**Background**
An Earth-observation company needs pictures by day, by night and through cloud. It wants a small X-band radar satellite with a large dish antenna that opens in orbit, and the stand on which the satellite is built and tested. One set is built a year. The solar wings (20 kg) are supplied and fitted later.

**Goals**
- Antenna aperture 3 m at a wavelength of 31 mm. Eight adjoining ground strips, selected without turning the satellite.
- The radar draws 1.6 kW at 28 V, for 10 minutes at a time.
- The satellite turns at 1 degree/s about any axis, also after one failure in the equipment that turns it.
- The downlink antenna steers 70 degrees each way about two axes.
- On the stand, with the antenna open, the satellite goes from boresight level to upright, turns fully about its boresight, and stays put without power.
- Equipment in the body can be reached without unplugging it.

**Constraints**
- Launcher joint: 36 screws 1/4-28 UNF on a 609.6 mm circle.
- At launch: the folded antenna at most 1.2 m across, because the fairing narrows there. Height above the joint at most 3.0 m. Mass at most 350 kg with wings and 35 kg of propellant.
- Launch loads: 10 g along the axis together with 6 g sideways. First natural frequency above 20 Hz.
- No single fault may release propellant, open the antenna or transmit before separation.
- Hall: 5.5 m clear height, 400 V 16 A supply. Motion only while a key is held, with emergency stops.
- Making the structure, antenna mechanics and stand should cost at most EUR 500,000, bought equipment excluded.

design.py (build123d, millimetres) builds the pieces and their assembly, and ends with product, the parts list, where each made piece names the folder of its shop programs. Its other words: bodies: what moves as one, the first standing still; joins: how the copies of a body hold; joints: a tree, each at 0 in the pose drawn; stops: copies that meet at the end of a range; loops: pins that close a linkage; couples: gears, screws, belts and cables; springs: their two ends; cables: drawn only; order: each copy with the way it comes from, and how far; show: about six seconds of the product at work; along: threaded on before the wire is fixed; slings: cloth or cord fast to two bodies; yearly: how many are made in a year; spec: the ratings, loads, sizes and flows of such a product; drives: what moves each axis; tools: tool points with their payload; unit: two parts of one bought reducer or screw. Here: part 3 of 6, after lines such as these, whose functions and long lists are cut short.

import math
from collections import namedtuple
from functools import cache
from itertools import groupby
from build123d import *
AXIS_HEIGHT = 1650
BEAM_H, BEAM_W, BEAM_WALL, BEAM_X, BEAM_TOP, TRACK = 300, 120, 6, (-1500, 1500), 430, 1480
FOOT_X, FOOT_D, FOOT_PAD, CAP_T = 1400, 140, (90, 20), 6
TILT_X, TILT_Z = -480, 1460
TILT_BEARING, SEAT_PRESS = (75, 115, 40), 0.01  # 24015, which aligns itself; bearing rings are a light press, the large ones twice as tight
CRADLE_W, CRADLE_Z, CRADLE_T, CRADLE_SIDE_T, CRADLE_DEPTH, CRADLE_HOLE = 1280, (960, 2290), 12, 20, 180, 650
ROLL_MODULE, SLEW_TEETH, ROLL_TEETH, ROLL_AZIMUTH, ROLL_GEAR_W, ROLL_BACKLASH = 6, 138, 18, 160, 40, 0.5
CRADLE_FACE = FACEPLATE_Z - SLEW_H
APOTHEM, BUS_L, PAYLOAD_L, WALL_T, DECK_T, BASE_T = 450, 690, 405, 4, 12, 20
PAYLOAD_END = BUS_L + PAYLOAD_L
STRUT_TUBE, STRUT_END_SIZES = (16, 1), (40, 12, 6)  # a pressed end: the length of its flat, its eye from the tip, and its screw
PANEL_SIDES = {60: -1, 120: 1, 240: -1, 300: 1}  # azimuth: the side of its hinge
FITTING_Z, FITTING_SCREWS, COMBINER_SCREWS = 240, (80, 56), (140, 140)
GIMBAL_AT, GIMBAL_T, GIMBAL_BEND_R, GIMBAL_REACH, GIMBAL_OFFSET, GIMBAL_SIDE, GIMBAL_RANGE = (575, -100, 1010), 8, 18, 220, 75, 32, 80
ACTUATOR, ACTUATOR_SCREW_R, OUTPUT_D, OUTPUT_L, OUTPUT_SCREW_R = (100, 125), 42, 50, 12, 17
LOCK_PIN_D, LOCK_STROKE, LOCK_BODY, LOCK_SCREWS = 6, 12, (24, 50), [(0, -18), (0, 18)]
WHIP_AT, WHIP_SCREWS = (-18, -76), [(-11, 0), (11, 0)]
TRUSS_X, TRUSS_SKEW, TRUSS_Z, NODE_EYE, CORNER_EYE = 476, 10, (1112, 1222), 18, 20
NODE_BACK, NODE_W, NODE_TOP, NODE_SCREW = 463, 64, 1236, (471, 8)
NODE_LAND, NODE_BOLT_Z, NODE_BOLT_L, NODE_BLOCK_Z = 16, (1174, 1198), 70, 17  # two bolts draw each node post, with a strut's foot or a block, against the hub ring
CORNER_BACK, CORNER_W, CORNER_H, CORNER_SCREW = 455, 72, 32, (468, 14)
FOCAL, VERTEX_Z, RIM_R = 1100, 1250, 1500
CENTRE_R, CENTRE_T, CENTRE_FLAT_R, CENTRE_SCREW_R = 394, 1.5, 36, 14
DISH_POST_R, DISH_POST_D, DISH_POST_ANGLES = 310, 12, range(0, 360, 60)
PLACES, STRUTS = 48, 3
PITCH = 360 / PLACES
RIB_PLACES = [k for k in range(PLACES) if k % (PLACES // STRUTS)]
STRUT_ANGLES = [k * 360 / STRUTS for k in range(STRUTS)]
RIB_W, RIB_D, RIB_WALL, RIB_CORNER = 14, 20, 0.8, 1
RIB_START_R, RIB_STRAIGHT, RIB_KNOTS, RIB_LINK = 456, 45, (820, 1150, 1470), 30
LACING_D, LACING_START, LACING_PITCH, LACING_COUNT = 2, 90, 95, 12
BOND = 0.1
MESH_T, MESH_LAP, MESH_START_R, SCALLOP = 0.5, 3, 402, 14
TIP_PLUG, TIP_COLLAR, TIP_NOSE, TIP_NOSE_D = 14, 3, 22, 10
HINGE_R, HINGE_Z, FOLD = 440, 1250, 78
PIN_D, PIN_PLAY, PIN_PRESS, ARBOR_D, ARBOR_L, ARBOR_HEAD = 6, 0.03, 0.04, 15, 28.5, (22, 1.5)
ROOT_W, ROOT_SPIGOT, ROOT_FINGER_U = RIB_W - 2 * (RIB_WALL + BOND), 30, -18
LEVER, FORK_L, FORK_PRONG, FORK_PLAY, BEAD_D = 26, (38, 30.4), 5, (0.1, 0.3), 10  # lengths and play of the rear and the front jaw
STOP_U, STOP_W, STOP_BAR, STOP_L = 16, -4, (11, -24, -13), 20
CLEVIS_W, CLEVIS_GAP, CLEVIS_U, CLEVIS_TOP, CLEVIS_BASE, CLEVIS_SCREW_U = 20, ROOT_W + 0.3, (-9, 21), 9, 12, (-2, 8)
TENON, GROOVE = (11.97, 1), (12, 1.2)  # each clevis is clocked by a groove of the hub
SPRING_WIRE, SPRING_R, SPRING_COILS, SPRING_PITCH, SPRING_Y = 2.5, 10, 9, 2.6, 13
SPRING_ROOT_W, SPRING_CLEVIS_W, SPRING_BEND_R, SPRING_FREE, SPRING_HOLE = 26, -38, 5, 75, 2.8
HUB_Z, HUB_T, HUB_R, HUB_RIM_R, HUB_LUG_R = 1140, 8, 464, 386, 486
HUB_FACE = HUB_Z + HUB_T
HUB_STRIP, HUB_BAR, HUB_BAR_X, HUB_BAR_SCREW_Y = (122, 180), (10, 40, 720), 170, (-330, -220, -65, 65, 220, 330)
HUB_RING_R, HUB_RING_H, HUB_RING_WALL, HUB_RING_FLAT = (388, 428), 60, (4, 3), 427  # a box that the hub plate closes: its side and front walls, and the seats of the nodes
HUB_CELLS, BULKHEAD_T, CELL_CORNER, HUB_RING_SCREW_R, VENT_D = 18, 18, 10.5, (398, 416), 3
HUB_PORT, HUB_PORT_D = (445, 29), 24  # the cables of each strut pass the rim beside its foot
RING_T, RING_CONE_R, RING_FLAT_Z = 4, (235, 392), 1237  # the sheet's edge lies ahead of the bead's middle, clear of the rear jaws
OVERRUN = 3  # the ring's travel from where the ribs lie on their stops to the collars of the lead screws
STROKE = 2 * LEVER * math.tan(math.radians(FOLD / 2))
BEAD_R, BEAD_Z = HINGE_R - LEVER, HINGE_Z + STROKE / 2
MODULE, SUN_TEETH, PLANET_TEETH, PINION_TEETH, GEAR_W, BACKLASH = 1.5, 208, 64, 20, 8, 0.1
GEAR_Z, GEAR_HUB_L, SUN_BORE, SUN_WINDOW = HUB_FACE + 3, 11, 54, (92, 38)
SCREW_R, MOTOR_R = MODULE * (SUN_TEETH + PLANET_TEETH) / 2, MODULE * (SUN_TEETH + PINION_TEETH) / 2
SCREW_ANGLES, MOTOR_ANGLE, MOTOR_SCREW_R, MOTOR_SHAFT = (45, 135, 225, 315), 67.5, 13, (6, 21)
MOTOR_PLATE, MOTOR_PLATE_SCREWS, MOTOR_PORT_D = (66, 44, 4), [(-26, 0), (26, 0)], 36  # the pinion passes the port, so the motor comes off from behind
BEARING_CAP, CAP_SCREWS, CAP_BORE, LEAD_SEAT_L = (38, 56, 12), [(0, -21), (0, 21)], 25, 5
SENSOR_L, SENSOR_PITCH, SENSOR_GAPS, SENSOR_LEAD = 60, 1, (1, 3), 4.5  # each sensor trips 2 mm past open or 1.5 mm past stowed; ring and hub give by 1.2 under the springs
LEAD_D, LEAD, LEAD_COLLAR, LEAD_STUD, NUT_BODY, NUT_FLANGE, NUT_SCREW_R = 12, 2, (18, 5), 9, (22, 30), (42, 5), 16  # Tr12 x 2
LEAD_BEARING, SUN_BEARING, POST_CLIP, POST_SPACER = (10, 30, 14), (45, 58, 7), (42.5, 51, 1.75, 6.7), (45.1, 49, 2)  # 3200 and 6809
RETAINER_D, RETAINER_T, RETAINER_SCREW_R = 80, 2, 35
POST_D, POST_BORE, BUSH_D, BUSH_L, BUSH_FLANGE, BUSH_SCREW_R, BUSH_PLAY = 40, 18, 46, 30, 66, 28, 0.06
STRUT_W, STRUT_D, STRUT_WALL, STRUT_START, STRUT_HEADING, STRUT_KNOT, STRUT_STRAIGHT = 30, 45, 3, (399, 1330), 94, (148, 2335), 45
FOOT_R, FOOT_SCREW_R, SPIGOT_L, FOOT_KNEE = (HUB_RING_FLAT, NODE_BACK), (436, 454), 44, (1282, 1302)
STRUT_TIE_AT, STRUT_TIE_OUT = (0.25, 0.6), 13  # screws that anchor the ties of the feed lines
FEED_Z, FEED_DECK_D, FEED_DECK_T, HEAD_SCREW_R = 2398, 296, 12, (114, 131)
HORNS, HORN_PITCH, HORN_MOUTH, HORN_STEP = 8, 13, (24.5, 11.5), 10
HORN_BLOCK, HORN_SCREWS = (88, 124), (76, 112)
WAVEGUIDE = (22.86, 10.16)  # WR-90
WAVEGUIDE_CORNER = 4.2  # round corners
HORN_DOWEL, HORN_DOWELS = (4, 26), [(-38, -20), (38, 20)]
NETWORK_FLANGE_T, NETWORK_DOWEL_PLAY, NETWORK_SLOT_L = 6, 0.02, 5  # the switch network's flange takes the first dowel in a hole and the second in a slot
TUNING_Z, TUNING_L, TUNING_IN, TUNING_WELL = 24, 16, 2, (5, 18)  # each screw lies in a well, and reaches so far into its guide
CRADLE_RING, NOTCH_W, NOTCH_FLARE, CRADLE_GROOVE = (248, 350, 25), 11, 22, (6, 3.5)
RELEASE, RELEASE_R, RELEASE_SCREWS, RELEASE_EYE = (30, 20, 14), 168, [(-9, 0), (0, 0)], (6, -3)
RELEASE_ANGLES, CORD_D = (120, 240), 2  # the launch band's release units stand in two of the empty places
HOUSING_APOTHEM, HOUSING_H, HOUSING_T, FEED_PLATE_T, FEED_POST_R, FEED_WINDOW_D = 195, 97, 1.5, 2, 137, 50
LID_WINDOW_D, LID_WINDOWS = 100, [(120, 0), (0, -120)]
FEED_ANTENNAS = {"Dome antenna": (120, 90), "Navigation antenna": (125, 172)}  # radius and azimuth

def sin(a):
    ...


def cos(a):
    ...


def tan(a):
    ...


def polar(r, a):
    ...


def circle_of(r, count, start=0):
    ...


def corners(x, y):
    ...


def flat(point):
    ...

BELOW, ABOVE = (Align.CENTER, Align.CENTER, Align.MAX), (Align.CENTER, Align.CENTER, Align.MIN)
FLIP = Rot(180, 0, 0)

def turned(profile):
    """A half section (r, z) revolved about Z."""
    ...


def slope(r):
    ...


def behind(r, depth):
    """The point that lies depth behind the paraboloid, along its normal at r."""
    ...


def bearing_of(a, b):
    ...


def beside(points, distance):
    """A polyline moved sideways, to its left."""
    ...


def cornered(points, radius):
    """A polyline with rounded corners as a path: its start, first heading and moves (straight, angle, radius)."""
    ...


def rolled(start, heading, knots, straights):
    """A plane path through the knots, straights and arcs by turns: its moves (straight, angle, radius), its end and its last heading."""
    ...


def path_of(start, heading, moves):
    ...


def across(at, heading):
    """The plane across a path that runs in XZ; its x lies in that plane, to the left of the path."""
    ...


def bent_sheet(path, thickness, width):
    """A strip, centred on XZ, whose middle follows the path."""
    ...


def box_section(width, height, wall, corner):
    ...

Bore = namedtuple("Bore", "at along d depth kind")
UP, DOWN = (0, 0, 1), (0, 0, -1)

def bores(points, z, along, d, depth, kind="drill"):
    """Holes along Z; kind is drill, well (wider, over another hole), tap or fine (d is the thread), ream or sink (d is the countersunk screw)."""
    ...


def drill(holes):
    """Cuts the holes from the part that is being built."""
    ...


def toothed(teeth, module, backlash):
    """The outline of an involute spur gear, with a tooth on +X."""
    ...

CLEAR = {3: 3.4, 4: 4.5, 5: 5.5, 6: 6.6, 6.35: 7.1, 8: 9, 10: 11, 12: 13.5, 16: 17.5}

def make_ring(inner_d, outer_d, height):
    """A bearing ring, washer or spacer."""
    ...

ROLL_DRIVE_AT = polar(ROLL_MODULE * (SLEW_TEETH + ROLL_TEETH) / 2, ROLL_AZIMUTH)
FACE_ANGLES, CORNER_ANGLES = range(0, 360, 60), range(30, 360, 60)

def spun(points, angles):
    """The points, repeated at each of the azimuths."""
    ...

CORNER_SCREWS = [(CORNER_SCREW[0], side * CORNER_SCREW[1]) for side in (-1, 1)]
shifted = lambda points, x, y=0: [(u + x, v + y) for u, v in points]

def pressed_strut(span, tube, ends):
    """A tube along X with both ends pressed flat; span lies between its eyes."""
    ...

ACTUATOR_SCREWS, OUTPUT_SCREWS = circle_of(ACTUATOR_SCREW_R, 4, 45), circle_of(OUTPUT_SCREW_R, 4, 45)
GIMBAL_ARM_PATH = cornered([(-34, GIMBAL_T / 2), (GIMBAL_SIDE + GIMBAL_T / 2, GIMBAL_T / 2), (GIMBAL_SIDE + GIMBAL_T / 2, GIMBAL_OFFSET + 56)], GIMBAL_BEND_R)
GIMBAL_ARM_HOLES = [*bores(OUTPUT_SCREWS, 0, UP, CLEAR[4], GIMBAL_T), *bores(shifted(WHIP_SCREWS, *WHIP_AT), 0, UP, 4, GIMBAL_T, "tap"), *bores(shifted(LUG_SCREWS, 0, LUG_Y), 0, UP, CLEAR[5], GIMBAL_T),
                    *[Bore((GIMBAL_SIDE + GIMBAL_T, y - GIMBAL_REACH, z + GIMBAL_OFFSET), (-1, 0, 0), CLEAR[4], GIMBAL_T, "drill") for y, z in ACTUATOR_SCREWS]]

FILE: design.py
def make_pin_puller():
    """For launch its pin stands in the lug of the gimbal's arm; it is drawn pulled."""
    (d, length), r = LOCK_BODY, LOCK_PIN_D / 2 + 0.03
    with BuildPart() as case:
        with BuildSketch():
            SlotOverall(46, 12, rotation=90)
        extrude(amount=-4)
        Cylinder(d / 2, length, align=BELOW)
        Cylinder(4.98, GIMBAL_T, align=ABOVE)
        add(turned([(0, -30), (6.05, -30), (6.05, LOCK_STROKE - 24), (r, LOCK_STROKE - 24), (r, GIMBAL_T), (0, GIMBAL_T)]), mode=Mode.SUBTRACT)
        drill(bores(LOCK_SCREWS, 0, DOWN, CLEAR[4], 4))
    return case.part


def make_lock_pin():
    r, tip = LOCK_PIN_D / 2, GIMBAL_T + 2
    return turned([(0, -30), (6, -30), (6, -24), (r, -24), (r, tip - 0.8), (r - 0.8, tip), (0, tip)])


def make_gimbal_arm():
    with BuildPart() as arm:
        with Locations((0, (34 - GIMBAL_REACH - 56) / 2, 0)):
            add(bent_sheet(GIMBAL_ARM_PATH, GIMBAL_T, GIMBAL_REACH + 90))
        with BuildSketch(Plane.YZ):
            Polygon((40, 30), (40, 200), (56 - GIMBAL_REACH, 200), (56 - GIMBAL_REACH, GIMBAL_OFFSET + 56), (150 - GIMBAL_REACH, 30), align=None)
        extrude(amount=100, both=True, mode=Mode.SUBTRACT)
        with BuildSketch(Plane.YZ.offset(GIMBAL_SIDE)):
            with Locations((-GIMBAL_REACH, GIMBAL_OFFSET)):
                Circle(OUTPUT_D / 2 + 2)
        extrude(amount=GIMBAL_T, mode=Mode.SUBTRACT)
        drill(GIMBAL_ARM_HOLES)
    return arm.part


def make_downlink_horn():
    with BuildPart() as horn:
        Cylinder(28, 5, align=ABOVE)
        with Locations((-40, 0, 0)):
            Box(36, 24, 5, align=ABOVE)
        with Locations((-44, 0, 5)):
            Box(20, 24, 34, align=ABOVE)
        with Locations(Pos(-36, 0, 42) * Rot(0, -90, 0)):
            add(turned([(0, 0), (16, 0), (16, 24), (38, 80), (36.5, 80), (14, 24), (0, 24)]))
        drill(bores(OUTPUT_SCREWS, 0, UP, CLEAR[4], 5))
    return horn.part


def make_whip_antenna():
    with BuildPart() as whip:
        with BuildSketch():
            SlotOverall(31, 14)
        extrude(amount=3)
        Cylinder(6.5, 14, align=ABOVE)
        drill(bores(WHIP_SCREWS, 0, UP, CLEAR[4], 3))
        with Locations(Pos(0, 0, 9) * Rot(45, 0, 0)):
            Cylinder(3, 360, align=ABOVE)
            with Locations((0, 0, 360)):
                Sphere(11)
    return whip.part


# Reflector
HINGE = Vector(HINGE_R, HINGE_Z)
RIB_START = flat(Vector(behind(RIB_START_R, RIB_D / 2)) - HINGE)
RIB_HEADING = slope(RIB_START_R + RIB_STRAIGHT / 2)
RIB_MOVES, RIB_END, RIB_END_HEADING = rolled(RIB_START, RIB_HEADING, [Vector(behind(r, RIB_D / 2)) - HINGE for r in RIB_KNOTS],
                                             (RIB_STRAIGHT, RIB_LINK, RIB_LINK, (RIM_R - RIB_KNOTS[-1]) / cos(slope(RIM_R))))
FORK_ANGLE = 180 - FOLD / 2


def box_tube(start, heading, moves, depth, width, wall, corner, holes):
    with BuildPart() as tube:
        sweep(across(start, heading) * box_section(depth, width, wall, corner), path=path_of(start, heading, moves))
        drill(holes)
    return tube.part


def side_hole(path, share, out, width, d, depth, kind="drill"):
    """A hole in the side of a tube, a share of the way along its path and out from its middle."""
    heading = path % share
    return Bore(tuple(path @ share + Vector(heading.Z * out, width / 2, -heading.X * out)), (0, -1, 0), d, depth, kind)


RIB_PATH = path_of(RIB_START, RIB_HEADING, RIB_MOVES)
LACING_HOLES = [side_hole(RIB_PATH, (LACING_START + k * LACING_PITCH) / RIB_PATH.length, 0, RIB_W, LACING_D, RIB_W) for k in range(LACING_COUNT)]


def make_rib():
    """It carries its own weight and the mesh, and about 25 N at its tip: not a hand's full force."""
    return box_tube(RIB_START, RIB_HEADING, RIB_MOVES, RIB_D, RIB_W, RIB_WALL, RIB_CORNER, LACING_HOLES)


ROOT_HOLES = [Bore((u, -ROOT_W / 2, w), (0, 1, 0), d, ROOT_W, kind) for u, w, d, kind in ((0, 0, PIN_D, "ream"), (SPRING_R, SPRING_ROOT_W, SPRING_HOLE, "drill"), (5, 13, 12, "drill"), (-4, 31, 12, "drill"),
                                                                                         (*flat(Vector(RIB_START) + Vector(polar(17, RIB_HEADING))), 12, "drill"))]


def make_rib_root():
    """The spring holds the rear jaw on the bead of the drive ring. The front jaw frees a rib that sticks. It is short, and the bead leaves it at the open end, so the ring runs on
    after the first rib has landed, and each comes to lie on its own stop. The spigot is bonded into the rib."""
    along = lambda s, t: flat(Vector(RIB_START) + Vector(s, t).rotate(Axis.Z, RIB_HEADING))
    fork = lambda s, t: flat(Vector(s, t).rotate(Axis.Z, FORK_ANGLE))
    half, back, (jaw, front) = RIB_D / 2 - RIB_WALL - BOND, ROOT_FINGER_U - RIB_START[0], (BEAD_D / 2 + play for play in FORK_PLAY)
    boss = jaw + FORK_PRONG
    with BuildPart() as root:
        with BuildSketch(Plane.XZ):
            with BuildLine():
                Polyline(fork(LEVER - 1, jaw), fork(FORK_L[0], jaw), fork(FORK_L[0], boss), fork(0, boss))
                RadiusArc(fork(0, boss), (0, -boss), -boss)
                Polyline((0, -boss), (2, -boss), (STOP_U - 7, STOP_W - 1.5))
                RadiusArc((STOP_U - 7, STOP_W - 1.5), (STOP_U - 3.5, STOP_W), 4.8)
                Polyline((STOP_U - 3.5, STOP_W), (STOP_U + 4, STOP_W), along(-3.5, -half - 3.5))
                RadiusArc(along(-3.5, -half - 3.5), along(0, -half), 3.5)
                Polyline(along(0, -half), along(ROOT_SPIGOT, -half), along(ROOT_SPIGOT, half), along(back, half), fork(FORK_L[1], -front), fork(LEVER - 1, -front))
                ThreePointArc(fork(LEVER - 1, -front), fork(LEVER - 1 - (jaw + front) / 2, (jaw - front) / 2), fork(LEVER - 1, jaw))
            make_face()
        extrude(amount=ROOT_W / 2, both=True)
        drill(ROOT_HOLES)
    return root.part


CLEVIS_FOOT = HUB_FACE - HINGE_Z
TENON_FACE = CLEVIS_FOOT - TENON[1]
CLEVIS_HOLES = [*bores([(u, 0) for u in CLEVIS_SCREW_U], TENON_FACE, UP, 4, CLEVIS_BASE + TENON[1], "tap"), *bores([(STOP_U, 0)], TENON_FACE, UP, CLEAR[4], CLEVIS_BASE + TENON[1]),
                *bores([(STOP_U, 0)], STOP_BAR[2], DOWN, 4, STOP_BAR[2] - STOP_BAR[1], "tap"),
                Bore((0, CLEVIS_W / 2, 0), (0, -1, 0), PIN_D, CLEVIS_W, "ream"), Bore((SPRING_R, CLEVIS_W / 2, SPRING_CLEVIS_W), (0, -1, 0), SPRING_HOLE, CLEVIS_W, "drill")]


def make_clevis():
    """A ladder: two cheeks, a foot with its tenon, and a rung that carries the stop screw. That screw goes in from behind, through the hub and the foot.
    On the satellite a bent key reaches it through the window under the rung; it is locked once the dish has been measured."""
    deep = CLEVIS_U[1] - CLEVIS_U[0]
    with BuildPart() as clevis:
        with Locations((sum(CLEVIS_U) / 2, 0, CLEVIS_FOOT)):
            Box(deep, CLEVIS_W, CLEVIS_TOP - CLEVIS_FOOT, align=ABOVE)
            Box(deep, *TENON, align=BELOW)
        for u, low, high in ((STOP_BAR[0], CLEVIS_FOOT + CLEVIS_BASE, 20), (CLEVIS_U[1], CLEVIS_FOOT + CLEVIS_BASE, STOP_BAR[1]), (CLEVIS_U[1], STOP_BAR[2], 20)):
            with BuildSketch(Plane.YZ.offset(u)):
                with Locations((0, (low + high) / 2)):
                    RectangleRounded(CLEVIS_GAP, high - low, 4.2 if low < STOP_BAR[1] else 2.1)
            extrude(amount=-deep, mode=Mode.SUBTRACT)
        drill(CLEVIS_HOLES)
    return clevis.part


PIN_SEAT = (CLEVIS_W - CLEVIS_GAP) / 2 - 0.2
PIN_PROFILE = [(0, -CLEVIS_W), ((PIN_D - PIN_PLAY) / 2 - 0.4, -CLEVIS_W), ((PIN_D - PIN_PLAY) / 2, 0.4 - CLEVIS_W), ((PIN_D - PIN_PLAY) / 2, -PIN_SEAT), ((PIN_D + PIN_PRESS) / 2, 0.2 - PIN_SEAT),
               ((PIN_D + PIN_PRESS) / 2, 0), (ARBOR_D / 2, 0), (ARBOR_D / 2, ARBOR_L), (ARBOR_HEAD[0] / 2, ARBOR_L), (ARBOR_HEAD[0] / 2, ARBOR_L + ARBOR_HEAD[1]),
               (6, ARBOR_L + ARBOR_HEAD[1]), (6, 6), (0, 2.4)]


def make_hinge_pin():
    """Pressed into the cheek next to the spring's arbor, whose head keeps the spring on. The root runs on a dry film of molybdenum disulphide, as do the gears and the forks."""
    return turned(PIN_PROFILE)


SPRING_END_Y = SPRING_Y + SPRING_COILS * SPRING_PITCH
SPRING_TIPS = ((SPRING_R, 0, SPRING_ROOT_W), (SPRING_R, 0.5 - CLEVIS_W / 2, SPRING_CLEVIS_W))  # the long hook passes both cheeks


def make_rib_spring():
    with BuildPart() as spring:
        with Locations(Plane.XZ.offset(SPRING_WIRE / 2 - SPRING_Y) * FLIP):
            add(make_ring(2 * SPRING_R - SPRING_WIRE, 2 * SPRING_R + SPRING_WIRE, SPRING_END_Y - SPRING_Y + SPRING_WIRE))
        for tip, y in zip(SPRING_TIPS, (SPRING_Y + 0.1, SPRING_END_Y - 0.1)):
            with BuildLine():
                FilletPolyline(tip, (SPRING_R, y, tip[2]), (SPRING_R, y, 0), radius=SPRING_BEND_R)
            with BuildSketch(Plane(tip, z_dir=(0, 1, 0))):
                Circle(SPRING_WIRE / 2 - 0.01)
            sweep()
    return spring.part


def make_rib_tip():
    with BuildPart() as tip:
        with BuildSketch():
            RectangleRounded(RIB_D - 2 * (RIB_WALL + BOND), ROOT_W, 1)
        extrude(amount=-TIP_PLUG)
        with BuildSketch():
            RectangleRounded(RIB_D, RIB_W, RIB_CORNER)
        extrude(amount=TIP_COLLAR)
        Cylinder(TIP_NOSE_D / 2, TIP_NOSE, align=ABOVE)
    return tip.part


def gore_path(bays):
    """The middle line of a gore that spans so many pitches. It runs straight across from rib to rib, and laps onto their faces."""
    half, lift = bays * PITCH / 2, RIB_D / 2 + MESH_T / 2
    seen = lambda p: (p.X * cos(half) + (RIB_W - MESH_LAP) / 2 * sin(half), p.Y)
    at, heading, knots = HINGE + Vector(RIB_START), RIB_HEADING, []
    start = seen(at + Vector(polar(lift, heading + 90)) + Vector(polar(MESH_START_R - RIB_START_R, heading)))
    for straight, angle, radius in RIB_MOVES[:-1]:
        at += Vector(polar(straight, heading)) + Vector(polar(2 * radius * sin(angle / 2), heading + angle / 2))
        heading += angle
        knots.append(seen(at + Vector(polar(lift, heading + 90))))
    first = math.degrees(math.atan(tan(RIB_HEADING) / cos(half)))
    straights = [move[0] * cos(half) for move in RIB_MOVES]
    straights[0] += (RIB_START_R - MESH_START_R) * cos(half)
    return start, first, *rolled(start, first, knots, straights)


def gore_half_width(x, bays):
    return x * tan(bays * PITCH / 2) - (RIB_W / 2 - MESH_LAP) / cos(bays * PITCH / 2)


def gore(bays):
    start, heading, moves, end, _ = gore_path(bays)
    near, far = start[0] + 0.5, end.X - 0.5
    with BuildPart() as mesh:
        add(bent_sheet((start, heading, moves), MESH_T, 2 * gore_half_width(RIM_R, bays) + 10))
        with BuildSketch(Plane.XY.offset(VERTEX_Z)):
            with BuildLine():
                Polyline(*[(x, side * gore_half_width(x, bays)) for x, side in ((far, 1), (near, 1), (near, -1), (far, -1))])
                ThreePointArc((far, -gore_half_width(far, bays)), (far - SCALLOP * bays, 0), (far, gore_half_width(far, bays)))
            make_face()
            if bays > 1:
                Rectangle(2 * (FOOT_R[1] + 3), STRUT_W + 20, mode=Mode.SUBTRACT)
        extrude(amount=RIM_R, dir=(0, 0, 1), mode=Mode.INTERSECT)
    return mesh.part


def make_gore():
    return gore(1)


def make_wide_gore():
    return gore(2)


CENTRE_SCREWS = circle_of(CENTRE_SCREW_R, 4, 45)
CENTRE_FLAT_Z = behind(CENTRE_FLAT_R, 0)[1]


def make_centre_dish():
    radii = [CENTRE_FLAT_R + (CENTRE_R - CENTRE_FLAT_R) * k / 2 for k in range(3)]
    front, back = [behind(r, 0) for r in radii], [behind(r, CENTRE_T) for r in radii]
    with BuildPart() as dish:
        with BuildSketch(Plane.XZ):
            with BuildLine():
                ThreePointArc(*front)
                Line(front[-1], back[-1])
                ThreePointArc(*back)
                Polyline(back[0], (4, back[0][1]), (4, CENTRE_FLAT_Z), front[0])
            make_face()
        revolve(axis=Axis.Z)
        drill(CENTRE_HOLES)
    return dish.part


DISH_SLOPE, DISH_SEAT = slope(DISH_POST_R), behind(DISH_POST_R, CENTRE_T)
DISH_SEATS = [Rot(0, 0, a) * Pos(DISH_SEAT[0], 0, DISH_SEAT[1]) * Rot(0, -DISH_SLOPE, 0) for a in DISH_POST_ANGLES]
DISH_POSTS, DISH_POST_L = spun([(DISH_SEAT[0], 0)], DISH_POST_ANGLES), DISH_SEAT[1] - HUB_FACE
CENTRE_HOLES = [*bores(CENTRE_SCREWS, CENTRE_FLAT_Z, DOWN, CLEAR[4], CENTRE_T),
                *[Bore(tuple((seat * Pos(0, 0, CENTRE_T + 0.2)).position), tuple(-Plane(seat).z_dir), CLEAR[4], CENTRE_T + 0.4, "drill") for seat in DISH_SEATS]]
DISH_POST_HOLES = [*bores([(0, 0)], 0, UP, 5, 16, "tap"), Bore((0, 0, DISH_POST_L), (sin(DISH_SLOPE), 0, -cos(DISH_SLOPE)), 4, 13, "tap")]

def make_dish_post():
    """Six of them pass the drive ring and carry the centre dish near its rim."""
    with BuildPart() as post:
        Cylinder(DISH_POST_D / 2, DISH_POST_L + DISH_POST_D, align=ABOVE)
        split(bisect_by=Plane((0, 0, DISH_POST_L), z_dir=DISH_POST_HOLES[1].along))
        drill(DISH_POST_HOLES)
    return post.part


# Hub and deployment drive
POST_TOP = CENTRE_FLAT_Z - CENTRE_T
LEAD_AT, MOTOR_AT = spun([(SCREW_R, 0)], SCREW_ANGLES), polar(MOTOR_R, MOTOR_ANGLE)
BULKHEADS = [k * 360 / HUB_CELLS for k in range(HUB_CELLS)]
MOTOR_SCREWS, STOWED_SENSOR_AT = circle_of(MOTOR_SCREW_R, 4, 45), polar(MOTOR_R, 180 - MOTOR_ANGLE)
HUB_SCREWS = {"clevis": spun([(HINGE_R + u, 0) for u in CLEVIS_SCREW_U], [k * PITCH for k in RIB_PLACES]), "stop": spun([(HINGE_R + STOP_U, 0)], [k * PITCH for k in RIB_PLACES]),
              "foot": spun([(r, 0) for r in FOOT_SCREW_R], STRUT_ANGLES), "cap": [at for x, y in LEAD_AT for at in shifted(CAP_SCREWS, x, y)],
              "ring": spun([(r, 0) for r in HUB_RING_SCREW_R], BULKHEADS),
              "node": spun([(NODE_SCREW[0], side * NODE_SCREW[1]) for side in (-1, 1)], FACE_ANGLES), "bar": [(side * HUB_BAR_X, y) for side in (-1, 1) for y in HUB_BAR_SCREW_Y]}
through_hub = lambda points, d, kind="drill": bores(points, HUB_T, DOWN, d, HUB_T, kind)
HUB_HOLES = [*through_hub(HUB_SCREWS["clevis"] + HUB_SCREWS["stop"] + CENTRE_SCREWS, CLEAR[4]), *through_hub(HUB_SCREWS["node"] + HUB_SCREWS["bar"] + DISH_POSTS, CLEAR[5]),
             *through_hub(HUB_SCREWS["ring"], CLEAR[6]), *through_hub(HUB_SCREWS["foot"], CLEAR[8]), *through_hub(spun([HUB_PORT], STRUT_ANGLES), HUB_PORT_D),
             *through_hub(shifted(MOTOR_PLATE_SCREWS, *MOTOR_AT) + HUB_SCREWS["cap"], 4, "tap"), *through_hub([MOTOR_AT], MOTOR_PORT_D), *through_hub([STOWED_SENSOR_AT], 8, "fine")]
LEAD_SEAT_D, SUN_SEAT_D = LEAD_BEARING[1] - SEAT_PRESS, SUN_BEARING[1] + 0.02  # the sun gear's ring is clamped, not pressed, so that cold doesn't pinch it
LEAD_SEATS = [*through_hub(LEAD_AT, CAP_BORE), *bores(LEAD_AT, 0, UP, LEAD_SEAT_D, LEAD_SEAT_L, "ream")]
LEAD_BEARING_Z = LEAD_SEAT_L - LEAD_BEARING[2]
GROOVE_R, GROOVE_L = (HUB_RING_R[1] + HUB_R) / 2, HUB_R - HUB_RING_R[1] + GROOVE[0]


def hub_blank():
    with BuildPart() as plate:
        with BuildSketch():
            Circle(HUB_R)
            with PolarLocations(HUB_R, 6):
                RectangleRounded(2 * (HUB_LUG_R - HUB_R), NODE_W + 4, 6)
            with BuildSketch(mode=Mode.SUBTRACT) as windows:
                Circle(HUB_RIM_R)
                with GridLocations(sum(HUB_STRIP), 0, 2, 1):
                    Rectangle(HUB_STRIP[1] - HUB_STRIP[0], 2 * HUB_R, mode=Mode.SUBTRACT)
                Rectangle(2 * HUB_R, 50, mode=Mode.SUBTRACT)
                with Locations((0, MOTOR_AT[1])):
                    Rectangle(sum(HUB_STRIP), 60, mode=Mode.SUBTRACT)
                fillet(windows.vertices(), 15)
            Circle(32)
        extrude(amount=HUB_T)
        drill(HUB_HOLES + LEAD_SEATS)
    return plate.part


def make_hub_plate():
    with BuildPart() as plate:
        add(hub_blank())
        with BuildSketch(Plane.XY.offset(HUB_T)):
            with Locations(*[Rot(0, 0, k * PITCH) * Pos(GROOVE_R, 0) for k in RIB_PLACES]):
                SlotOverall(GROOVE_L, GROOVE[0])
        extrude(amount=-GROOVE[1], mode=Mode.SUBTRACT)
    return plate.part


HUB_RING_HOLES = [*bores(HUB_SCREWS["ring"], 0, UP, 6, 16, "tap"), *bores(circle_of(sum(HUB_RING_R) / 2, HUB_CELLS, BULKHEADS[1] / 2), HUB_RING_H, DOWN, VENT_D, HUB_RING_WALL[1]),
                  *[Bore((*polar(HUB_RING_FLAT, a), z - HUB_FACE), (*polar(-1, a), 0), 8, 21, "tap") for a in FACE_ANGLES for z in NODE_BOLT_Z]]


def hub_cell():
    """The room between the first two bulkheads."""
    with BuildSketch() as cell:
        Circle(HUB_RING_R[1] - HUB_RING_WALL[0])
        Circle(HUB_RING_R[0] + HUB_RING_WALL[0], mode=Mode.SUBTRACT)
        for a, side in zip(BULKHEADS, (1, -1)):
            with Locations(Rot(0, 0, a) * Pos(0, side * (BULKHEAD_T / 2 + HUB_R))):
                Rectangle(2 * HUB_R, 2 * HUB_R, mode=Mode.INTERSECT)
        fillet(cell.vertices(), CELL_CORNER)
    return cell.sketch


def make_hub_ring():
    """The datum of the reflector. Screwed and bonded to the hub plate, it is a closed box with vented cells, which keeps the rim from twisting under the ribs and the feed struts."""
    with BuildPart() as ring:
        add(make_ring(*[2 * r for r in HUB_RING_R], HUB_RING_H))
        with PolarLocations(HUB_RING_FLAT, len(FACE_ANGLES)):
            Box(10, 100, HUB_RING_H, align=(Align.MIN, Align.CENTER, Align.MIN), mode=Mode.SUBTRACT)
        cell = hub_cell()
        with BuildSketch():
            with PolarLocations(0, HUB_CELLS):
                add(cell)
        extrude(amount=HUB_RING_H - HUB_RING_WALL[1], mode=Mode.SUBTRACT)
        drill(HUB_RING_HOLES)
    return ring.part


MOTOR_PLATE_HOLES = bores(MOTOR_SCREWS, MOTOR_PLATE[2], DOWN, 3, MOTOR_PLATE[2], "sink")


def hub_cover(size, bore, screws, holes=()):
    with BuildPart() as plate:
        with BuildSketch():
            RectangleRounded(*size[:2], 8)
            Circle(bore / 2, mode=Mode.SUBTRACT)
            with Locations(*screws):
                Circle(CLEAR[4] / 2, mode=Mode.SUBTRACT)
        extrude(amount=size[2])
        drill(holes)
    return plate.part


def make_motor_plate():
    return hub_cover(MOTOR_PLATE, 16, MOTOR_PLATE_SCREWS, MOTOR_PLATE_HOLES)


CAP_SEAT_D = LEAD_BEARING[1] + 0.1


def make_bearing_cap():
    """A cup over the part of the bearing that stands out behind the hub."""
    return hub_cover(BEARING_CAP, CAP_BORE, CAP_SCREWS, bores([(0, 0)], BEARING_CAP[2], DOWN, CAP_SEAT_D, -LEAD_BEARING_Z))


HUB_BAR_HOLES = [Bore((0, HUB_BAR[1] / 2, HUB_BAR[2] / 2 + y), (0, -1, 0), 5, 16, "tap") for y in HUB_BAR_SCREW_Y]


def make_hub_bar():
    with BuildPart() as bar:
        Box(*HUB_BAR, align=ABOVE)
        drill(HUB_BAR_HOLES)
    return bar.part


BUSH_TOP, POST_SEAT_R = POST_TOP - OVERRUN - 0.5, SUN_BEARING[0] / 2 + SEAT_PRESS
POST_L, POST_STOP = POST_TOP - HUB_FACE, BUSH_TOP - BUSH_L - STROKE - SENSOR_GAPS[1] - 0.5 - HUB_FACE
POST_GROOVE = [GEAR_Z - HUB_FACE + SUN_BEARING[2] + POST_SPACER[2] + z for z in (0, POST_CLIP[2] + 0.1)]
POST_PROFILE = [(POST_BORE / 2, 0), (24, 0), (24, GEAR_Z - HUB_FACE), (POST_SEAT_R, GEAR_Z - HUB_FACE), (POST_SEAT_R, POST_GROOVE[0]), (POST_CLIP[0] / 2, POST_GROOVE[0]),
                (POST_CLIP[0] / 2, POST_GROOVE[1]), (POST_SEAT_R, POST_GROOVE[1]), (POST_SEAT_R, POST_STOP - 0.5), (POST_SEAT_R - 0.5, POST_STOP),
                ((POST_D - BUSH_PLAY) / 2, POST_STOP), ((POST_D - BUSH_PLAY) / 2, POST_L - 0.5), ((POST_D - BUSH_PLAY) / 2 - 0.5, POST_L), (POST_BORE / 2, POST_L)]
POST_HOLES = bores(CENTRE_SCREWS, 0, UP, 4, 14, "tap") + bores(CENTRE_SCREWS, POST_L, DOWN, 4, 14, "tap")
BUSH_SCREWS, NUT_SCREWS = circle_of(BUSH_SCREW_R, 3), [(0, -NUT_SCREW_R), (0, NUT_SCREW_R)]
BUSH_FLANGE_T = BUSH_TOP - RING_FLAT_Z - RING_T
BUSH_PROFILE = [(POST_D / 2, -0.5), (POST_D / 2 + 0.5, 0), (BUSH_FLANGE / 2, 0), (BUSH_FLANGE / 2, -BUSH_FLANGE_T), (BUSH_D / 2 - 0.25, -BUSH_FLANGE_T), (BUSH_D / 2 - 0.25, -BUSH_L),
                (POST_D / 2 + 0.5, -BUSH_L), (POST_D / 2, 0.5 - BUSH_L)]
BUSH_HOLES = bores(BUSH_SCREWS, 0, DOWN, 3, BUSH_FLANGE_T, "tap")


def make_guide_post():
    with BuildPart() as post:
        add(turned(POST_PROFILE))
        drill(POST_HOLES)
    return post.part


def make_ring_bush():
    with BuildPart() as bush:
        add(turned(BUSH_PROFILE))
        drill(BUSH_HOLES)
    return bush.part


RING_FRONT_Z, RING_EDGE_Z = RING_FLAT_Z + RING_T, BEAD_Z + RING_T
RING_FACE = [(BUSH_D / 2, RING_FRONT_Z), (RING_CONE_R[0], RING_FRONT_Z), (RING_CONE_R[1], RING_EDGE_Z), (BEAD_R - BEAD_D / 2, RING_EDGE_Z)]
CONE_Z = RING_FRONT_Z + (DISH_POST_R - RING_CONE_R[0]) * tan(bearing_of(*RING_FACE[1:3]))
RING_HOLES = [*[hole for points, d in ((BUSH_SCREWS, CLEAR[3]), (LEAD_AT, NUT_BODY[0] + 1), (spun(shifted(NUT_SCREWS, SCREW_R), SCREW_ANGLES), CLEAR[4]), (circle_of(120, 8), 24))
                for hole in bores(points, RING_FRONT_Z, DOWN, d, RING_T)], *bores(DISH_POSTS, CONE_Z + 3, DOWN, DISH_POST_D + 6, RING_T + 6)]


def make_drive_ring():
    with BuildPart() as ring:
        add(turned(RING_FACE + beside(RING_FACE, -RING_T)[::-1]))
        drill(RING_HOLES)
    return ring.part


def make_ring_bead():
    with BuildPart() as bead:
        Torus(BEAD_R, BEAD_D / 2)
    return bead.part


RETAINER_SCREWS = circle_of(RETAINER_SCREW_R, 3, 30)
SUN_HOLES, RETAINER_HOLES = bores(RETAINER_SCREWS, 0, UP, CLEAR[3], GEAR_W), bores(RETAINER_SCREWS, 0, UP, 3, RETAINER_T, "tap")


def make_gear_retainer():
    """It holds the outer ring of the bearing against the lip of the sun gear."""
    with BuildPart() as ring:
        add(make_ring(SUN_BORE, RETAINER_D, RETAINER_T))
        drill(RETAINER_HOLES)
    return ring.part


def make_post_spacer():
    """It lifts the circlip and its lugs clear of the sun gear."""
    return make_ring(*POST_SPACER)


def make_sun_gear():
    with BuildPart() as gear:
        with BuildSketch():
            Polygon(*toothed(SUN_TEETH, MODULE, BACKLASH), align=None)
            Circle(SUN_BORE / 2, mode=Mode.SUBTRACT)
            with PolarLocations(SUN_WINDOW[0], 6):
                Circle(SUN_WINDOW[1], mode=Mode.SUBTRACT)
        extrude(amount=GEAR_W)
        Cylinder(SUN_SEAT_D / 2, SUN_BEARING[2], align=ABOVE, mode=Mode.SUBTRACT)
        drill(SUN_HOLES)
    return gear.part


GEAR_SCREW_Z, PLANET_HUB_D, PINION_HUB_D = GEAR_W + GEAR_HUB_L / 2, 24, 18
set_screw_hole = lambda hub_d: [Bore((hub_d / 2, 0, GEAR_SCREW_Z), (-1, 0, 0), 4, hub_d / 2 - 2, "tap")]
PLANET_BOSS = (15, GEAR_Z - HUB_Z - LEAD_SEAT_L)


def hubbed_gear(teeth, hub_d, bore, boss=None):
    with BuildPart() as gear:
        with BuildSketch():
            Polygon(*toothed(teeth, MODULE, BACKLASH), align=None)
        extrude(amount=GEAR_W)
        Cylinder(hub_d / 2, GEAR_W + GEAR_HUB_L, align=ABOVE)
        if boss:
            Cylinder(boss[0] / 2, boss[1], align=BELOW)
        Hole(bore / 2)
        drill(set_screw_hole(hub_d))
    return gear.part


def make_screw_gear():
    return hubbed_gear(PLANET_TEETH, PLANET_HUB_D, LEAD_BEARING[0], PLANET_BOSS)


def make_motor_pinion():
    return hubbed_gear(PINION_TEETH, PINION_HUB_D, MOTOR_SHAFT[0])


FLAT_DEPTH, GEAR_UP = 0.5, GEAR_Z - HUB_Z


LEAD_THREAD_Z, LEAD_END_Z = LEAD_BEARING_Z + 0.5, LEAD_BEARING_Z - LEAD_STUD


def make_lead_screw():
    """The nut's travel ends on the collar in front, and on the hub of the gear behind."""
    journal, shoulder, collar = LEAD_BEARING[0] / 2, GEAR_UP + GEAR_W + GEAR_HUB_L, RING_FRONT_Z + NUT_FLANGE[1] + OVERRUN - HUB_Z
    with BuildPart() as screw:
        add(turned([(0, LEAD_END_Z), (4, LEAD_END_Z), (4, LEAD_THREAD_Z), (journal, LEAD_THREAD_Z), (journal, shoulder), (LEAD_D / 2, shoulder), (LEAD_D / 2, collar),
                    (LEAD_COLLAR[0] / 2, collar), (LEAD_COLLAR[0] / 2, collar + LEAD_COLLAR[1]), (0, collar + LEAD_COLLAR[1])]))
        with Locations((journal - FLAT_DEPTH + 2, 0, GEAR_UP + GEAR_SCREW_Z)):
            Box(4, 10, 7, mode=Mode.SUBTRACT)
    return screw.part


NUT_HOLES, MOTOR_HOLES = bores(NUT_SCREWS, -NUT_FLANGE[1], UP, 4, NUT_FLANGE[1], "tap"), bores(MOTOR_SCREWS, 0, DOWN, 3, 8, "tap")


def make_lead_nut():
    """Its flange lies in front of the ring, and takes the pull of the rib springs."""
    with BuildPart() as nut:
        Cylinder(NUT_FLANGE[0] / 2, NUT_FLANGE[1], align=BELOW)
        Cylinder(NUT_BODY[0] / 2, NUT_BODY[1], align=BELOW)
        Hole(LEAD_D / 2 + 0.04)
        drill(NUT_HOLES)
    return nut.part


def make_deployment_motor():
    r = MOTOR_SHAFT[0] / 2 + 0.03
    with BuildPart() as case:
        add(turned([(0, -125), (14, -125), (14, -108), (15, -108), (15, -43), (16, -43), (16, 0), (7.95, 0), (7.95, 3), (r, 3), (r, -9.95), (6.05, -9.95), (6.05, -16.05), (0, -16.05)]))
        drill(MOTOR_HOLES)
    return case.part


def make_deployment_shaft():
    r, end = MOTOR_SHAFT[0] / 2, MOTOR_SHAFT[1]
    with BuildPart() as shaft:
        add(turned([(0, -16), (6, -16), (6, -10), (r, -10), (r, end), (0, end)]))
        with Locations((r - FLAT_DEPTH + 2, 0, end)):
            Box(4, 10, end - 5, align=BELOW, mode=Mode.SUBTRACT)
    return shaft.part


def make_limit_sensor():
    return turned([(0, 0), (4, 0), (4, SENSOR_L), (2, SENSOR_L + 4), (0, SENSOR_L + 4)])


# Hub truss: each tube lies flat on a facet of a node post and of a corner lug
TRUSS_EYES = ((NODE_EYE - TRUSS_X * tan(TRUSS_SKEW), TRUSS_Z[1]), (TRUSS_X * tan(30 - TRUSS_SKEW) - CORNER_EYE, TRUSS_Z[0]))


def wedge_section(back, width, skew, land=0):
    apex = TRUSS_X / cos(skew) - back
    return [(0, -width / 2), *[(apex - abs(y) * tan(skew), y) for y in sorted({-width / 2, -land / 2, land / 2, width / 2})], (0, width / 2)]


def node_bolt_holes(x, depth, z):
    """The holes of the two node bolts, in a piece whose outer face lies at x, with the front face of the hub plate at z."""
    return [Bore((x, 0, z + height - HUB_FACE), (-1, 0, 0), CLEAR[8], depth, "drill") for height in NODE_BOLT_Z]


def facet_holes(back, skew, eye, z, depth):
    return [Bore((TRUSS_X / cos(skew) - back - eye * sin(skew), side * eye * cos(skew), z), (-cos(skew), -side * sin(skew), 0), 6, depth, "tap") for side in (-1, 1)]


NODE_SECTION, CORNER_SECTION = wedge_section(NODE_BACK, NODE_W, TRUSS_SKEW, NODE_LAND), wedge_section(CORNER_BACK, CORNER_W, 30 - TRUSS_SKEW)
NODE_T = max(x for x, _ in NODE_SECTION)
NODE_HOLES = [*facet_holes(NODE_BACK, TRUSS_SKEW, NODE_EYE, TRUSS_Z[1] - HUB_FACE, 19), *node_bolt_holes(NODE_T, NODE_T, 0),
              *bores([(NODE_SCREW[0] - NODE_BACK, side * NODE_SCREW[1]) for side in (-1, 1)], 0, UP, 5, 16, "tap")]
CORNER_HOLES = [*facet_holes(CORNER_BACK, 30 - TRUSS_SKEW, CORNER_EYE, TRUSS_Z[0] - PAYLOAD_END, 17), *bores(shifted(CORNER_SCREWS, -CORNER_BACK), CORNER_H, DOWN, CLEAR[6], CORNER_H)]


def wedge(section, height, holes):
    with BuildPart() as block:
        with BuildSketch():
            Polygon(*section, align=None)
        extrude(amount=height)
        drill(holes)
    return block.part


def make_node_post():
    return wedge(NODE_SECTION, NODE_TOP - HUB_FACE, NODE_HOLES)


NODE_BLOCK, RIB_NODES = (FOOT_R[1] - FOOT_R[0], CLEVIS_GAP - 0.5, HUB_RING_H - NODE_BLOCK_Z), [a for a in FACE_ANGLES if a not in STRUT_ANGLES]
NODE_BLOCK_HOLES = node_bolt_holes(NODE_BLOCK[0] / 2, NODE_BLOCK[0], -NODE_BLOCK_Z)


def make_node_block():
    """It stands in for the foot at the three nodes that carry a rib. It goes between the cheeks of the clevis once that rib's stop screw is set."""
    with BuildPart() as block:
        Box(*NODE_BLOCK, align=ABOVE)
        drill(NODE_BLOCK_HOLES)
    return block.part


def make_corner_lug():
    return wedge(CORNER_SECTION, CORNER_H, CORNER_HOLES)


def make_hub_strut():
    return pressed_strut(math.dist(*TRUSS_EYES), STRUT_TUBE, STRUT_END_SIZES)


# Feed
STRUT_MOVES, STRUT_END, STRUT_END_HEADING = rolled(STRUT_START, STRUT_HEADING, [STRUT_KNOT], (STRUT_STRAIGHT, STRUT_STRAIGHT))
FITTING_W, SPIGOT_HALF = STRUT_W - 2 * (STRUT_WALL + BOND), STRUT_D / 2 - STRUT_WALL - BOND
FOOT_HOLES = [*bores([(r, 0) for r in FOOT_SCREW_R], HUB_FACE, UP, 8, 17, "tap"), *node_bolt_holes(FOOT_R[1], FOOT_R[1] - FOOT_R[0], HUB_FACE),
              Bore((FOOT_R[1], 0, BEAD_Z + SENSOR_LEAD), (-1, 0, 0), 8, FOOT_R[1] - FOOT_R[0], "fine")]
HEAD_HOLES = bores([(r, 0) for r in HEAD_SCREW_R], FEED_Z, DOWN, 8, 18, "tap")
STRUT_PATH = path_of(STRUT_START, STRUT_HEADING, STRUT_MOVES)
STRUT_HOLES = [side_hole(STRUT_PATH, share, STRUT_TIE_OUT, STRUT_W, 3, STRUT_WALL, "tap") for share in STRUT_TIE_AT]


def make_feed_strut():
    return box_tube(STRUT_START, STRUT_HEADING, STRUT_MOVES, STRUT_D, STRUT_W, STRUT_WALL, STRUT_WALL, STRUT_HOLES)


def make_strut_foot():
    """Stands between two clevises, clamped between the hub ring and a node post, and reaches in over the drive ring and the rim of the centre dish."""
    along = lambda s, t: flat(Vector(STRUT_START) + Vector(s, t).rotate(Axis.Z, STRUT_HEADING))
    with BuildPart() as foot:
        with BuildSketch(Plane.XZ) as outline:
            Polygon((FOOT_R[0], HUB_FACE), (FOOT_R[1], HUB_FACE), (FOOT_R[1], FOOT_KNEE[1]), along(-3, -SPIGOT_HALF), along(SPIGOT_L, -SPIGOT_HALF), along(SPIGOT_L, SPIGOT_HALF),
                    behind(383, -1), behind(CENTRE_R + 2, -1), (CENTRE_R + 12, FOOT_KNEE[0]), (FOOT_R[0], FOOT_KNEE[0]), align=None)
            fillet([outline.vertices().sort_by_distance(p)[0] for p in (along(-3, -SPIGOT_HALF), (FOOT_R[0], FOOT_KNEE[0]), behind(CENTRE_R + 2, -1))], 5.5)
        extrude(amount=FITTING_W / 2, both=True)
        drill(FOOT_HOLES)
    return foot.part


def make_strut_head():
    along = lambda s, t: flat(STRUT_END + Vector(s, t).rotate(Axis.Z, STRUT_END_HEADING))
    reach = lambda t: (FEED_Z - along(0, t)[1]) / sin(STRUT_END_HEADING)
    with BuildPart() as head:
        with BuildSketch(Plane.XZ):
            Polygon(along(-SPIGOT_L, SPIGOT_HALF), along(-SPIGOT_L, -SPIGOT_HALF), along(reach(-SPIGOT_HALF), -SPIGOT_HALF), along(reach(SPIGOT_HALF), SPIGOT_HALF), align=None)
        extrude(amount=FITTING_W / 2, both=True)
        drill(HEAD_HOLES)
    return head.part


FEED_POSTS, HORN_AT = circle_of(FEED_POST_R, 4, 45), [((-1) ** k * HORN_PITCH / 2, HORN_PITCH * (k - (HORNS - 1) / 2)) for k in range(HORNS)]
HORN_L, FEED_PORT, FEED_PORT_ANGLE = FEED_Z - VERTEX_Z - FOCAL, (108, 20), 20
FEED_DECK_HOLES = [hole for points, d in ((FEED_POSTS, 5), (spun([(r, 0) for r in HEAD_SCREW_R], STRUT_ANGLES), 8), (corners(*HORN_SCREWS), 4)) for hole in bores(points, 0, UP, CLEAR[d], FEED_DECK_T)]
DECK_DOWEL_HOLES, HORN_HOLES = bores(HORN_DOWELS, 0, UP, HORN_DOWEL[0], FEED_DECK_T, "ream"), bores(corners(*HORN_SCREWS), HORN_L, DOWN, 4, 16, "tap")
HORN_DOWEL_HOLES = bores(HORN_DOWELS, HORN_L, DOWN, HORN_DOWEL[0], 10, "ream")
BROAD_WALL_X, WELL_FLOOR_X = (HORN_PITCH + WAVEGUIDE[1]) / 2, HORN_BLOCK[0] / 2 - TUNING_WELL[1]
tuning_holes = lambda start, d, depth, kind: [Bore((math.copysign(start, x), y, TUNING_Z), (-math.copysign(1, x), 0, 0), d, depth, kind) for x, y in HORN_AT]
TUNING_WELLS, TUNING_HOLES = tuning_holes(HORN_BLOCK[0] / 2, *TUNING_WELL, "well"), tuning_holes(WELL_FLOOR_X, 3, WELL_FLOOR_X - BROAD_WALL_X, "tap")


def guides(size=WAVEGUIDE):
    with BuildSketch() as openings:
        with Locations(*HORN_AT):
            RectangleRounded(*size, WAVEGUIDE_CORNER, rotation=90)
    return openings.sketch


def feed_deck_blank():
    with BuildPart() as plate:
        with BuildSketch():
            Circle(FEED_DECK_D / 2)
            with PolarLocations(FEED_PORT[0], STRUTS, FEED_PORT_ANGLE):
                Circle(FEED_PORT[1] / 2, mode=Mode.SUBTRACT)
        extrude(amount=FEED_DECK_T)
        drill(FEED_DECK_HOLES)
    return plate.part


def make_feed_deck():
    """Each of the eight guides runs on through it, metal to metal with the horn block and the switch network; two dowels keep the three in line."""
    with BuildPart() as plate:
        add(feed_deck_blank())
        extrude(guides(), amount=FEED_DECK_T, mode=Mode.SUBTRACT)
        drill(DECK_DOWEL_HOLES)
    return plate.part


def make_horn_block():
    """Eight stepped horns, their mouths at the focus. Each has a tuning screw in the middle of its outer broad wall, along the electric field."""
    with BuildPart() as block:
        with BuildSketch():
            RectangleRounded(*HORN_BLOCK, 6)
        extrude(amount=HORN_L)
        for size, depth in ((HORN_MOUTH, HORN_STEP), (WAVEGUIDE, HORN_L)):
            extrude(guides(size), amount=depth, mode=Mode.SUBTRACT)
        drill(HORN_HOLES + HORN_DOWEL_HOLES + TUNING_WELLS + TUNING_HOLES)
    return block.part


def make_switch_network():
    """Its flange is ordered to the feed's port pattern. The hole places it and the slot, which points at the hole, clocks it."""
    fit = HORN_DOWEL[0] + NETWORK_DOWEL_PLAY
    with BuildPart() as network:
        Box(*HORN_BLOCK, NETWORK_FLANGE_T, align=ABOVE)
        Box(HORN_BLOCK[0] - 26, HORN_BLOCK[1] + 30, 80, align=ABOVE)
        extrude(guides(), amount=20, mode=Mode.SUBTRACT)
        drill(bores(corners(*HORN_SCREWS), 0, UP, CLEAR[4], NETWORK_FLANGE_T) + bores(HORN_DOWELS[:1], 0, UP, fit, NETWORK_FLANGE_T))
        with BuildSketch(), Locations(HORN_DOWELS[1]):
            SlotOverall(NETWORK_SLOT_L, fit, rotation=bearing_of(*HORN_DOWELS))
        extrude(amount=NETWORK_FLANGE_T, mode=Mode.SUBTRACT)
    return network.part


FOLDED_NOSE = HINGE + (RIB_END + Vector(TIP_NOSE, TIP_NOSE_D / 2).rotate(Axis.Z, RIB_END_HEADING)).rotate(Axis.Z, FOLD)
CRADLE_RING_HOLES = [*bores(FEED_POSTS, CRADLE_RING[2], DOWN, CLEAR[5], CRADLE_RING[2]), *bores(spun(shifted(RELEASE_SCREWS, RELEASE_R), RELEASE_ANGLES), 0, UP, 4, 18, "tap")]


def make_tip_cradle():
    """Its pointed teeth, in two rows, gather the noses of the folded ribs. For launch a band round the noses, just behind the teeth, holds each in its notch."""
    x, y = polar(NOTCH_W / 2, 90 + NOTCH_FLARE)
    with BuildPart() as cradle:
        with BuildSketch():
            Circle(CRADLE_RING[1] / 2)
            Circle(CRADLE_RING[0] / 2, mode=Mode.SUBTRACT)
            with Locations(*[Rot(0, 0, k * PITCH) * Pos(FOLDED_NOSE.X + NOTCH_W / 2, 0) for k in RIB_PLACES]):
                Circle(NOTCH_W / 2, mode=Mode.SUBTRACT)
                Polygon(*[(x + along, side * (y + along * tan(NOTCH_FLARE))) for along, side in ((0, -1), (20, -1), (20, 1), (0, 1))], align=None, mode=Mode.SUBTRACT)
            with PolarLocations(HEAD_SCREW_R[1] - 5, STRUTS):
                Circle(13, mode=Mode.SUBTRACT)
        extrude(amount=CRADLE_RING[2])
        with Locations((0, 0, (CRADLE_RING[2] - CRADLE_GROOVE[0]) / 2)):
            add(make_ring(CRADLE_RING[1] - 2 * CRADLE_GROOVE[1], CRADLE_RING[1] + 2, CRADLE_GROOVE[0]), mode=Mode.SUBTRACT)
        drill(CRADLE_RING_HOLES)
    return cradle.part


def make_band_release():
    """The launch band runs through its eye, where a spring drum draws it to 300 N and a hot knife cuts it. Either of the two units frees all ribs."""
    with BuildPart() as unit:
        Box(*RELEASE, align=BELOW)
        drill([*bores(RELEASE_SCREWS, 0, DOWN, CLEAR[4], RELEASE[2]), Bore((RELEASE_EYE[0], RELEASE[1] / 2, RELEASE_EYE[1]), (0, -1, 0), CORD_D + 1, RELEASE[1], "drill")])
    return unit.part


ANTENNA_SCREWS = [(0, -38), (0, 38)]
ANTENNA_HOLES = bores(ANTENNA_SCREWS, 0, UP, 4, 10, "tap")


def feed_plate(holes):
    with BuildPart() as plate:
        with BuildSketch():
            RegularPolygon(HOUSING_APOTHEM + 4, 12, major_radius=False, rotation=15)
            for points, d in ((FEED_POSTS, CLEAR[5]), *holes):
                with Locations(*points):
                    Circle(d / 2, mode=Mode.SUBTRACT)
        extrude(amount=FEED_PLATE_T)
    return plate.part


def make_feed_floor():
    return feed_plate([([(0, 0)], CRADLE_RING[0])])


def make_feed_lid():
    return feed_plate([([p for r, a in FEED_ANTENNAS.values() for p in spun(shifted(ANTENNA_SCREWS, r), [a])], CLEAR[4]), ([polar(*at) for at in FEED_ANTENNAS.values()], 10),
                       (LID_WINDOWS, LID_WINDOW_D)])


BAND_R = HOUSING_APOTHEM - HOUSING_T / 2
BAND_PATH = cornered([(BAND_R, 0.25), *[polar(BAND_R / cos(15), 15 + 30 * k) for k in range(6)], (-BAND_R, 0.25)], 2 * HOUSING_T)


def make_feed_band():
    """Half of the twelve-sided wall, with a window in each whole facet."""
    with BuildPart() as band:
        add(bent_sheet(BAND_PATH, HOUSING_T, HOUSING_H))
        with BuildSketch(*[across(polar(BAND_R, 30 * k), 30 * k) for k in range(1, 6)]):
            Circle(FEED_WINDOW_D / 2)
        extrude(amount=HOUSING_T, both=True, mode=Mode.SUBTRACT)
    return band.part


FEED_POST_HOLES = bores([(0, 0)], 0, UP, 5, 16, "tap") + bores([(0, 0)], HOUSING_H, DOWN, 5, 16, "tap")


def make_feed_post():
    with BuildPart() as post:
        Cylinder(5, HOUSING_H, align=ABOVE)
        drill(FEED_POST_HOLES)
    return post.part


def radome(d, height):
    with BuildPart() as antenna:
        Cylinder(d / 2, height, align=ABOVE)
        fillet(antenna.faces().sort_by(Axis.Z)[-1].edges(), 28)
        drill(ANTENNA_HOLES)
    return antenna.part


def make_dome_antenna():
    return radome(94, 48)


def make_navigation_antenna():
    return radome(150, 56)


# Places
SAT = Location(Plane((0, 0, AXIS_HEIGHT), (0, 0, 1), (1, 0, 0)))
azimuth = lambda a: SAT * Rot(0, 0, a)
level = lambda z: SAT * Pos(0, 0, z)
spots = lambda frames, points, z, turn=Location(): [frame * Pos(x, y, z) * turn for frame in frames for x, y in points]
each = lambda frames, place: [frame * place for frame in frames]
INWARD = Location(Plane((APOTHEM, 0, 0), (0, 0, 1), (-1, 0, 0)))
FACES, CORNERS = {a: azimuth(a) * INWARD for a in FACE_ANGLES}, [azimuth(a) for a in CORNER_ANGLES]
BODY_FACES = {a: face * Pos(BUS_L, 0, 0) for a, face in FACES.items()}
FITTINGS = {a: face * Pos(FITTING_Z, 0, 0) * FLIP for a, face in BODY_FACES.items()}
WINDOWS, WALLS = [FACES[a] for a in PANEL_SIDES], [FACES[0], FACES[180]]

SIDES = [Pos(TILT_X, 0, TILT_Z) * Rot(90, 0, 0), Pos(TILT_X, 0, TILT_Z) * Rot(-90, 0, 0)]  # z points outward: to the near and the far column
TRACKS, FEET = (-TRACK / 2, TRACK / 2), [Pos(x, y, 0) for y, x in corners(TRACK, 2 * FOOT_X)]
ALONG_X = Location(Plane((0, 0, 0), (0, 1, 0), (1, 0, 0)))
CRADLE_BACK = level(CRADLE_FACE - CRADLE_T)
ROLL_DRIVE = CRADLE_BACK * Pos(*ROLL_DRIVE_AT)
ROLL_SHAFT = ROLL_DRIVE * Rot(0, 0, ROLL_AZIMUTH + 180 + 180 / ROLL_TEETH)
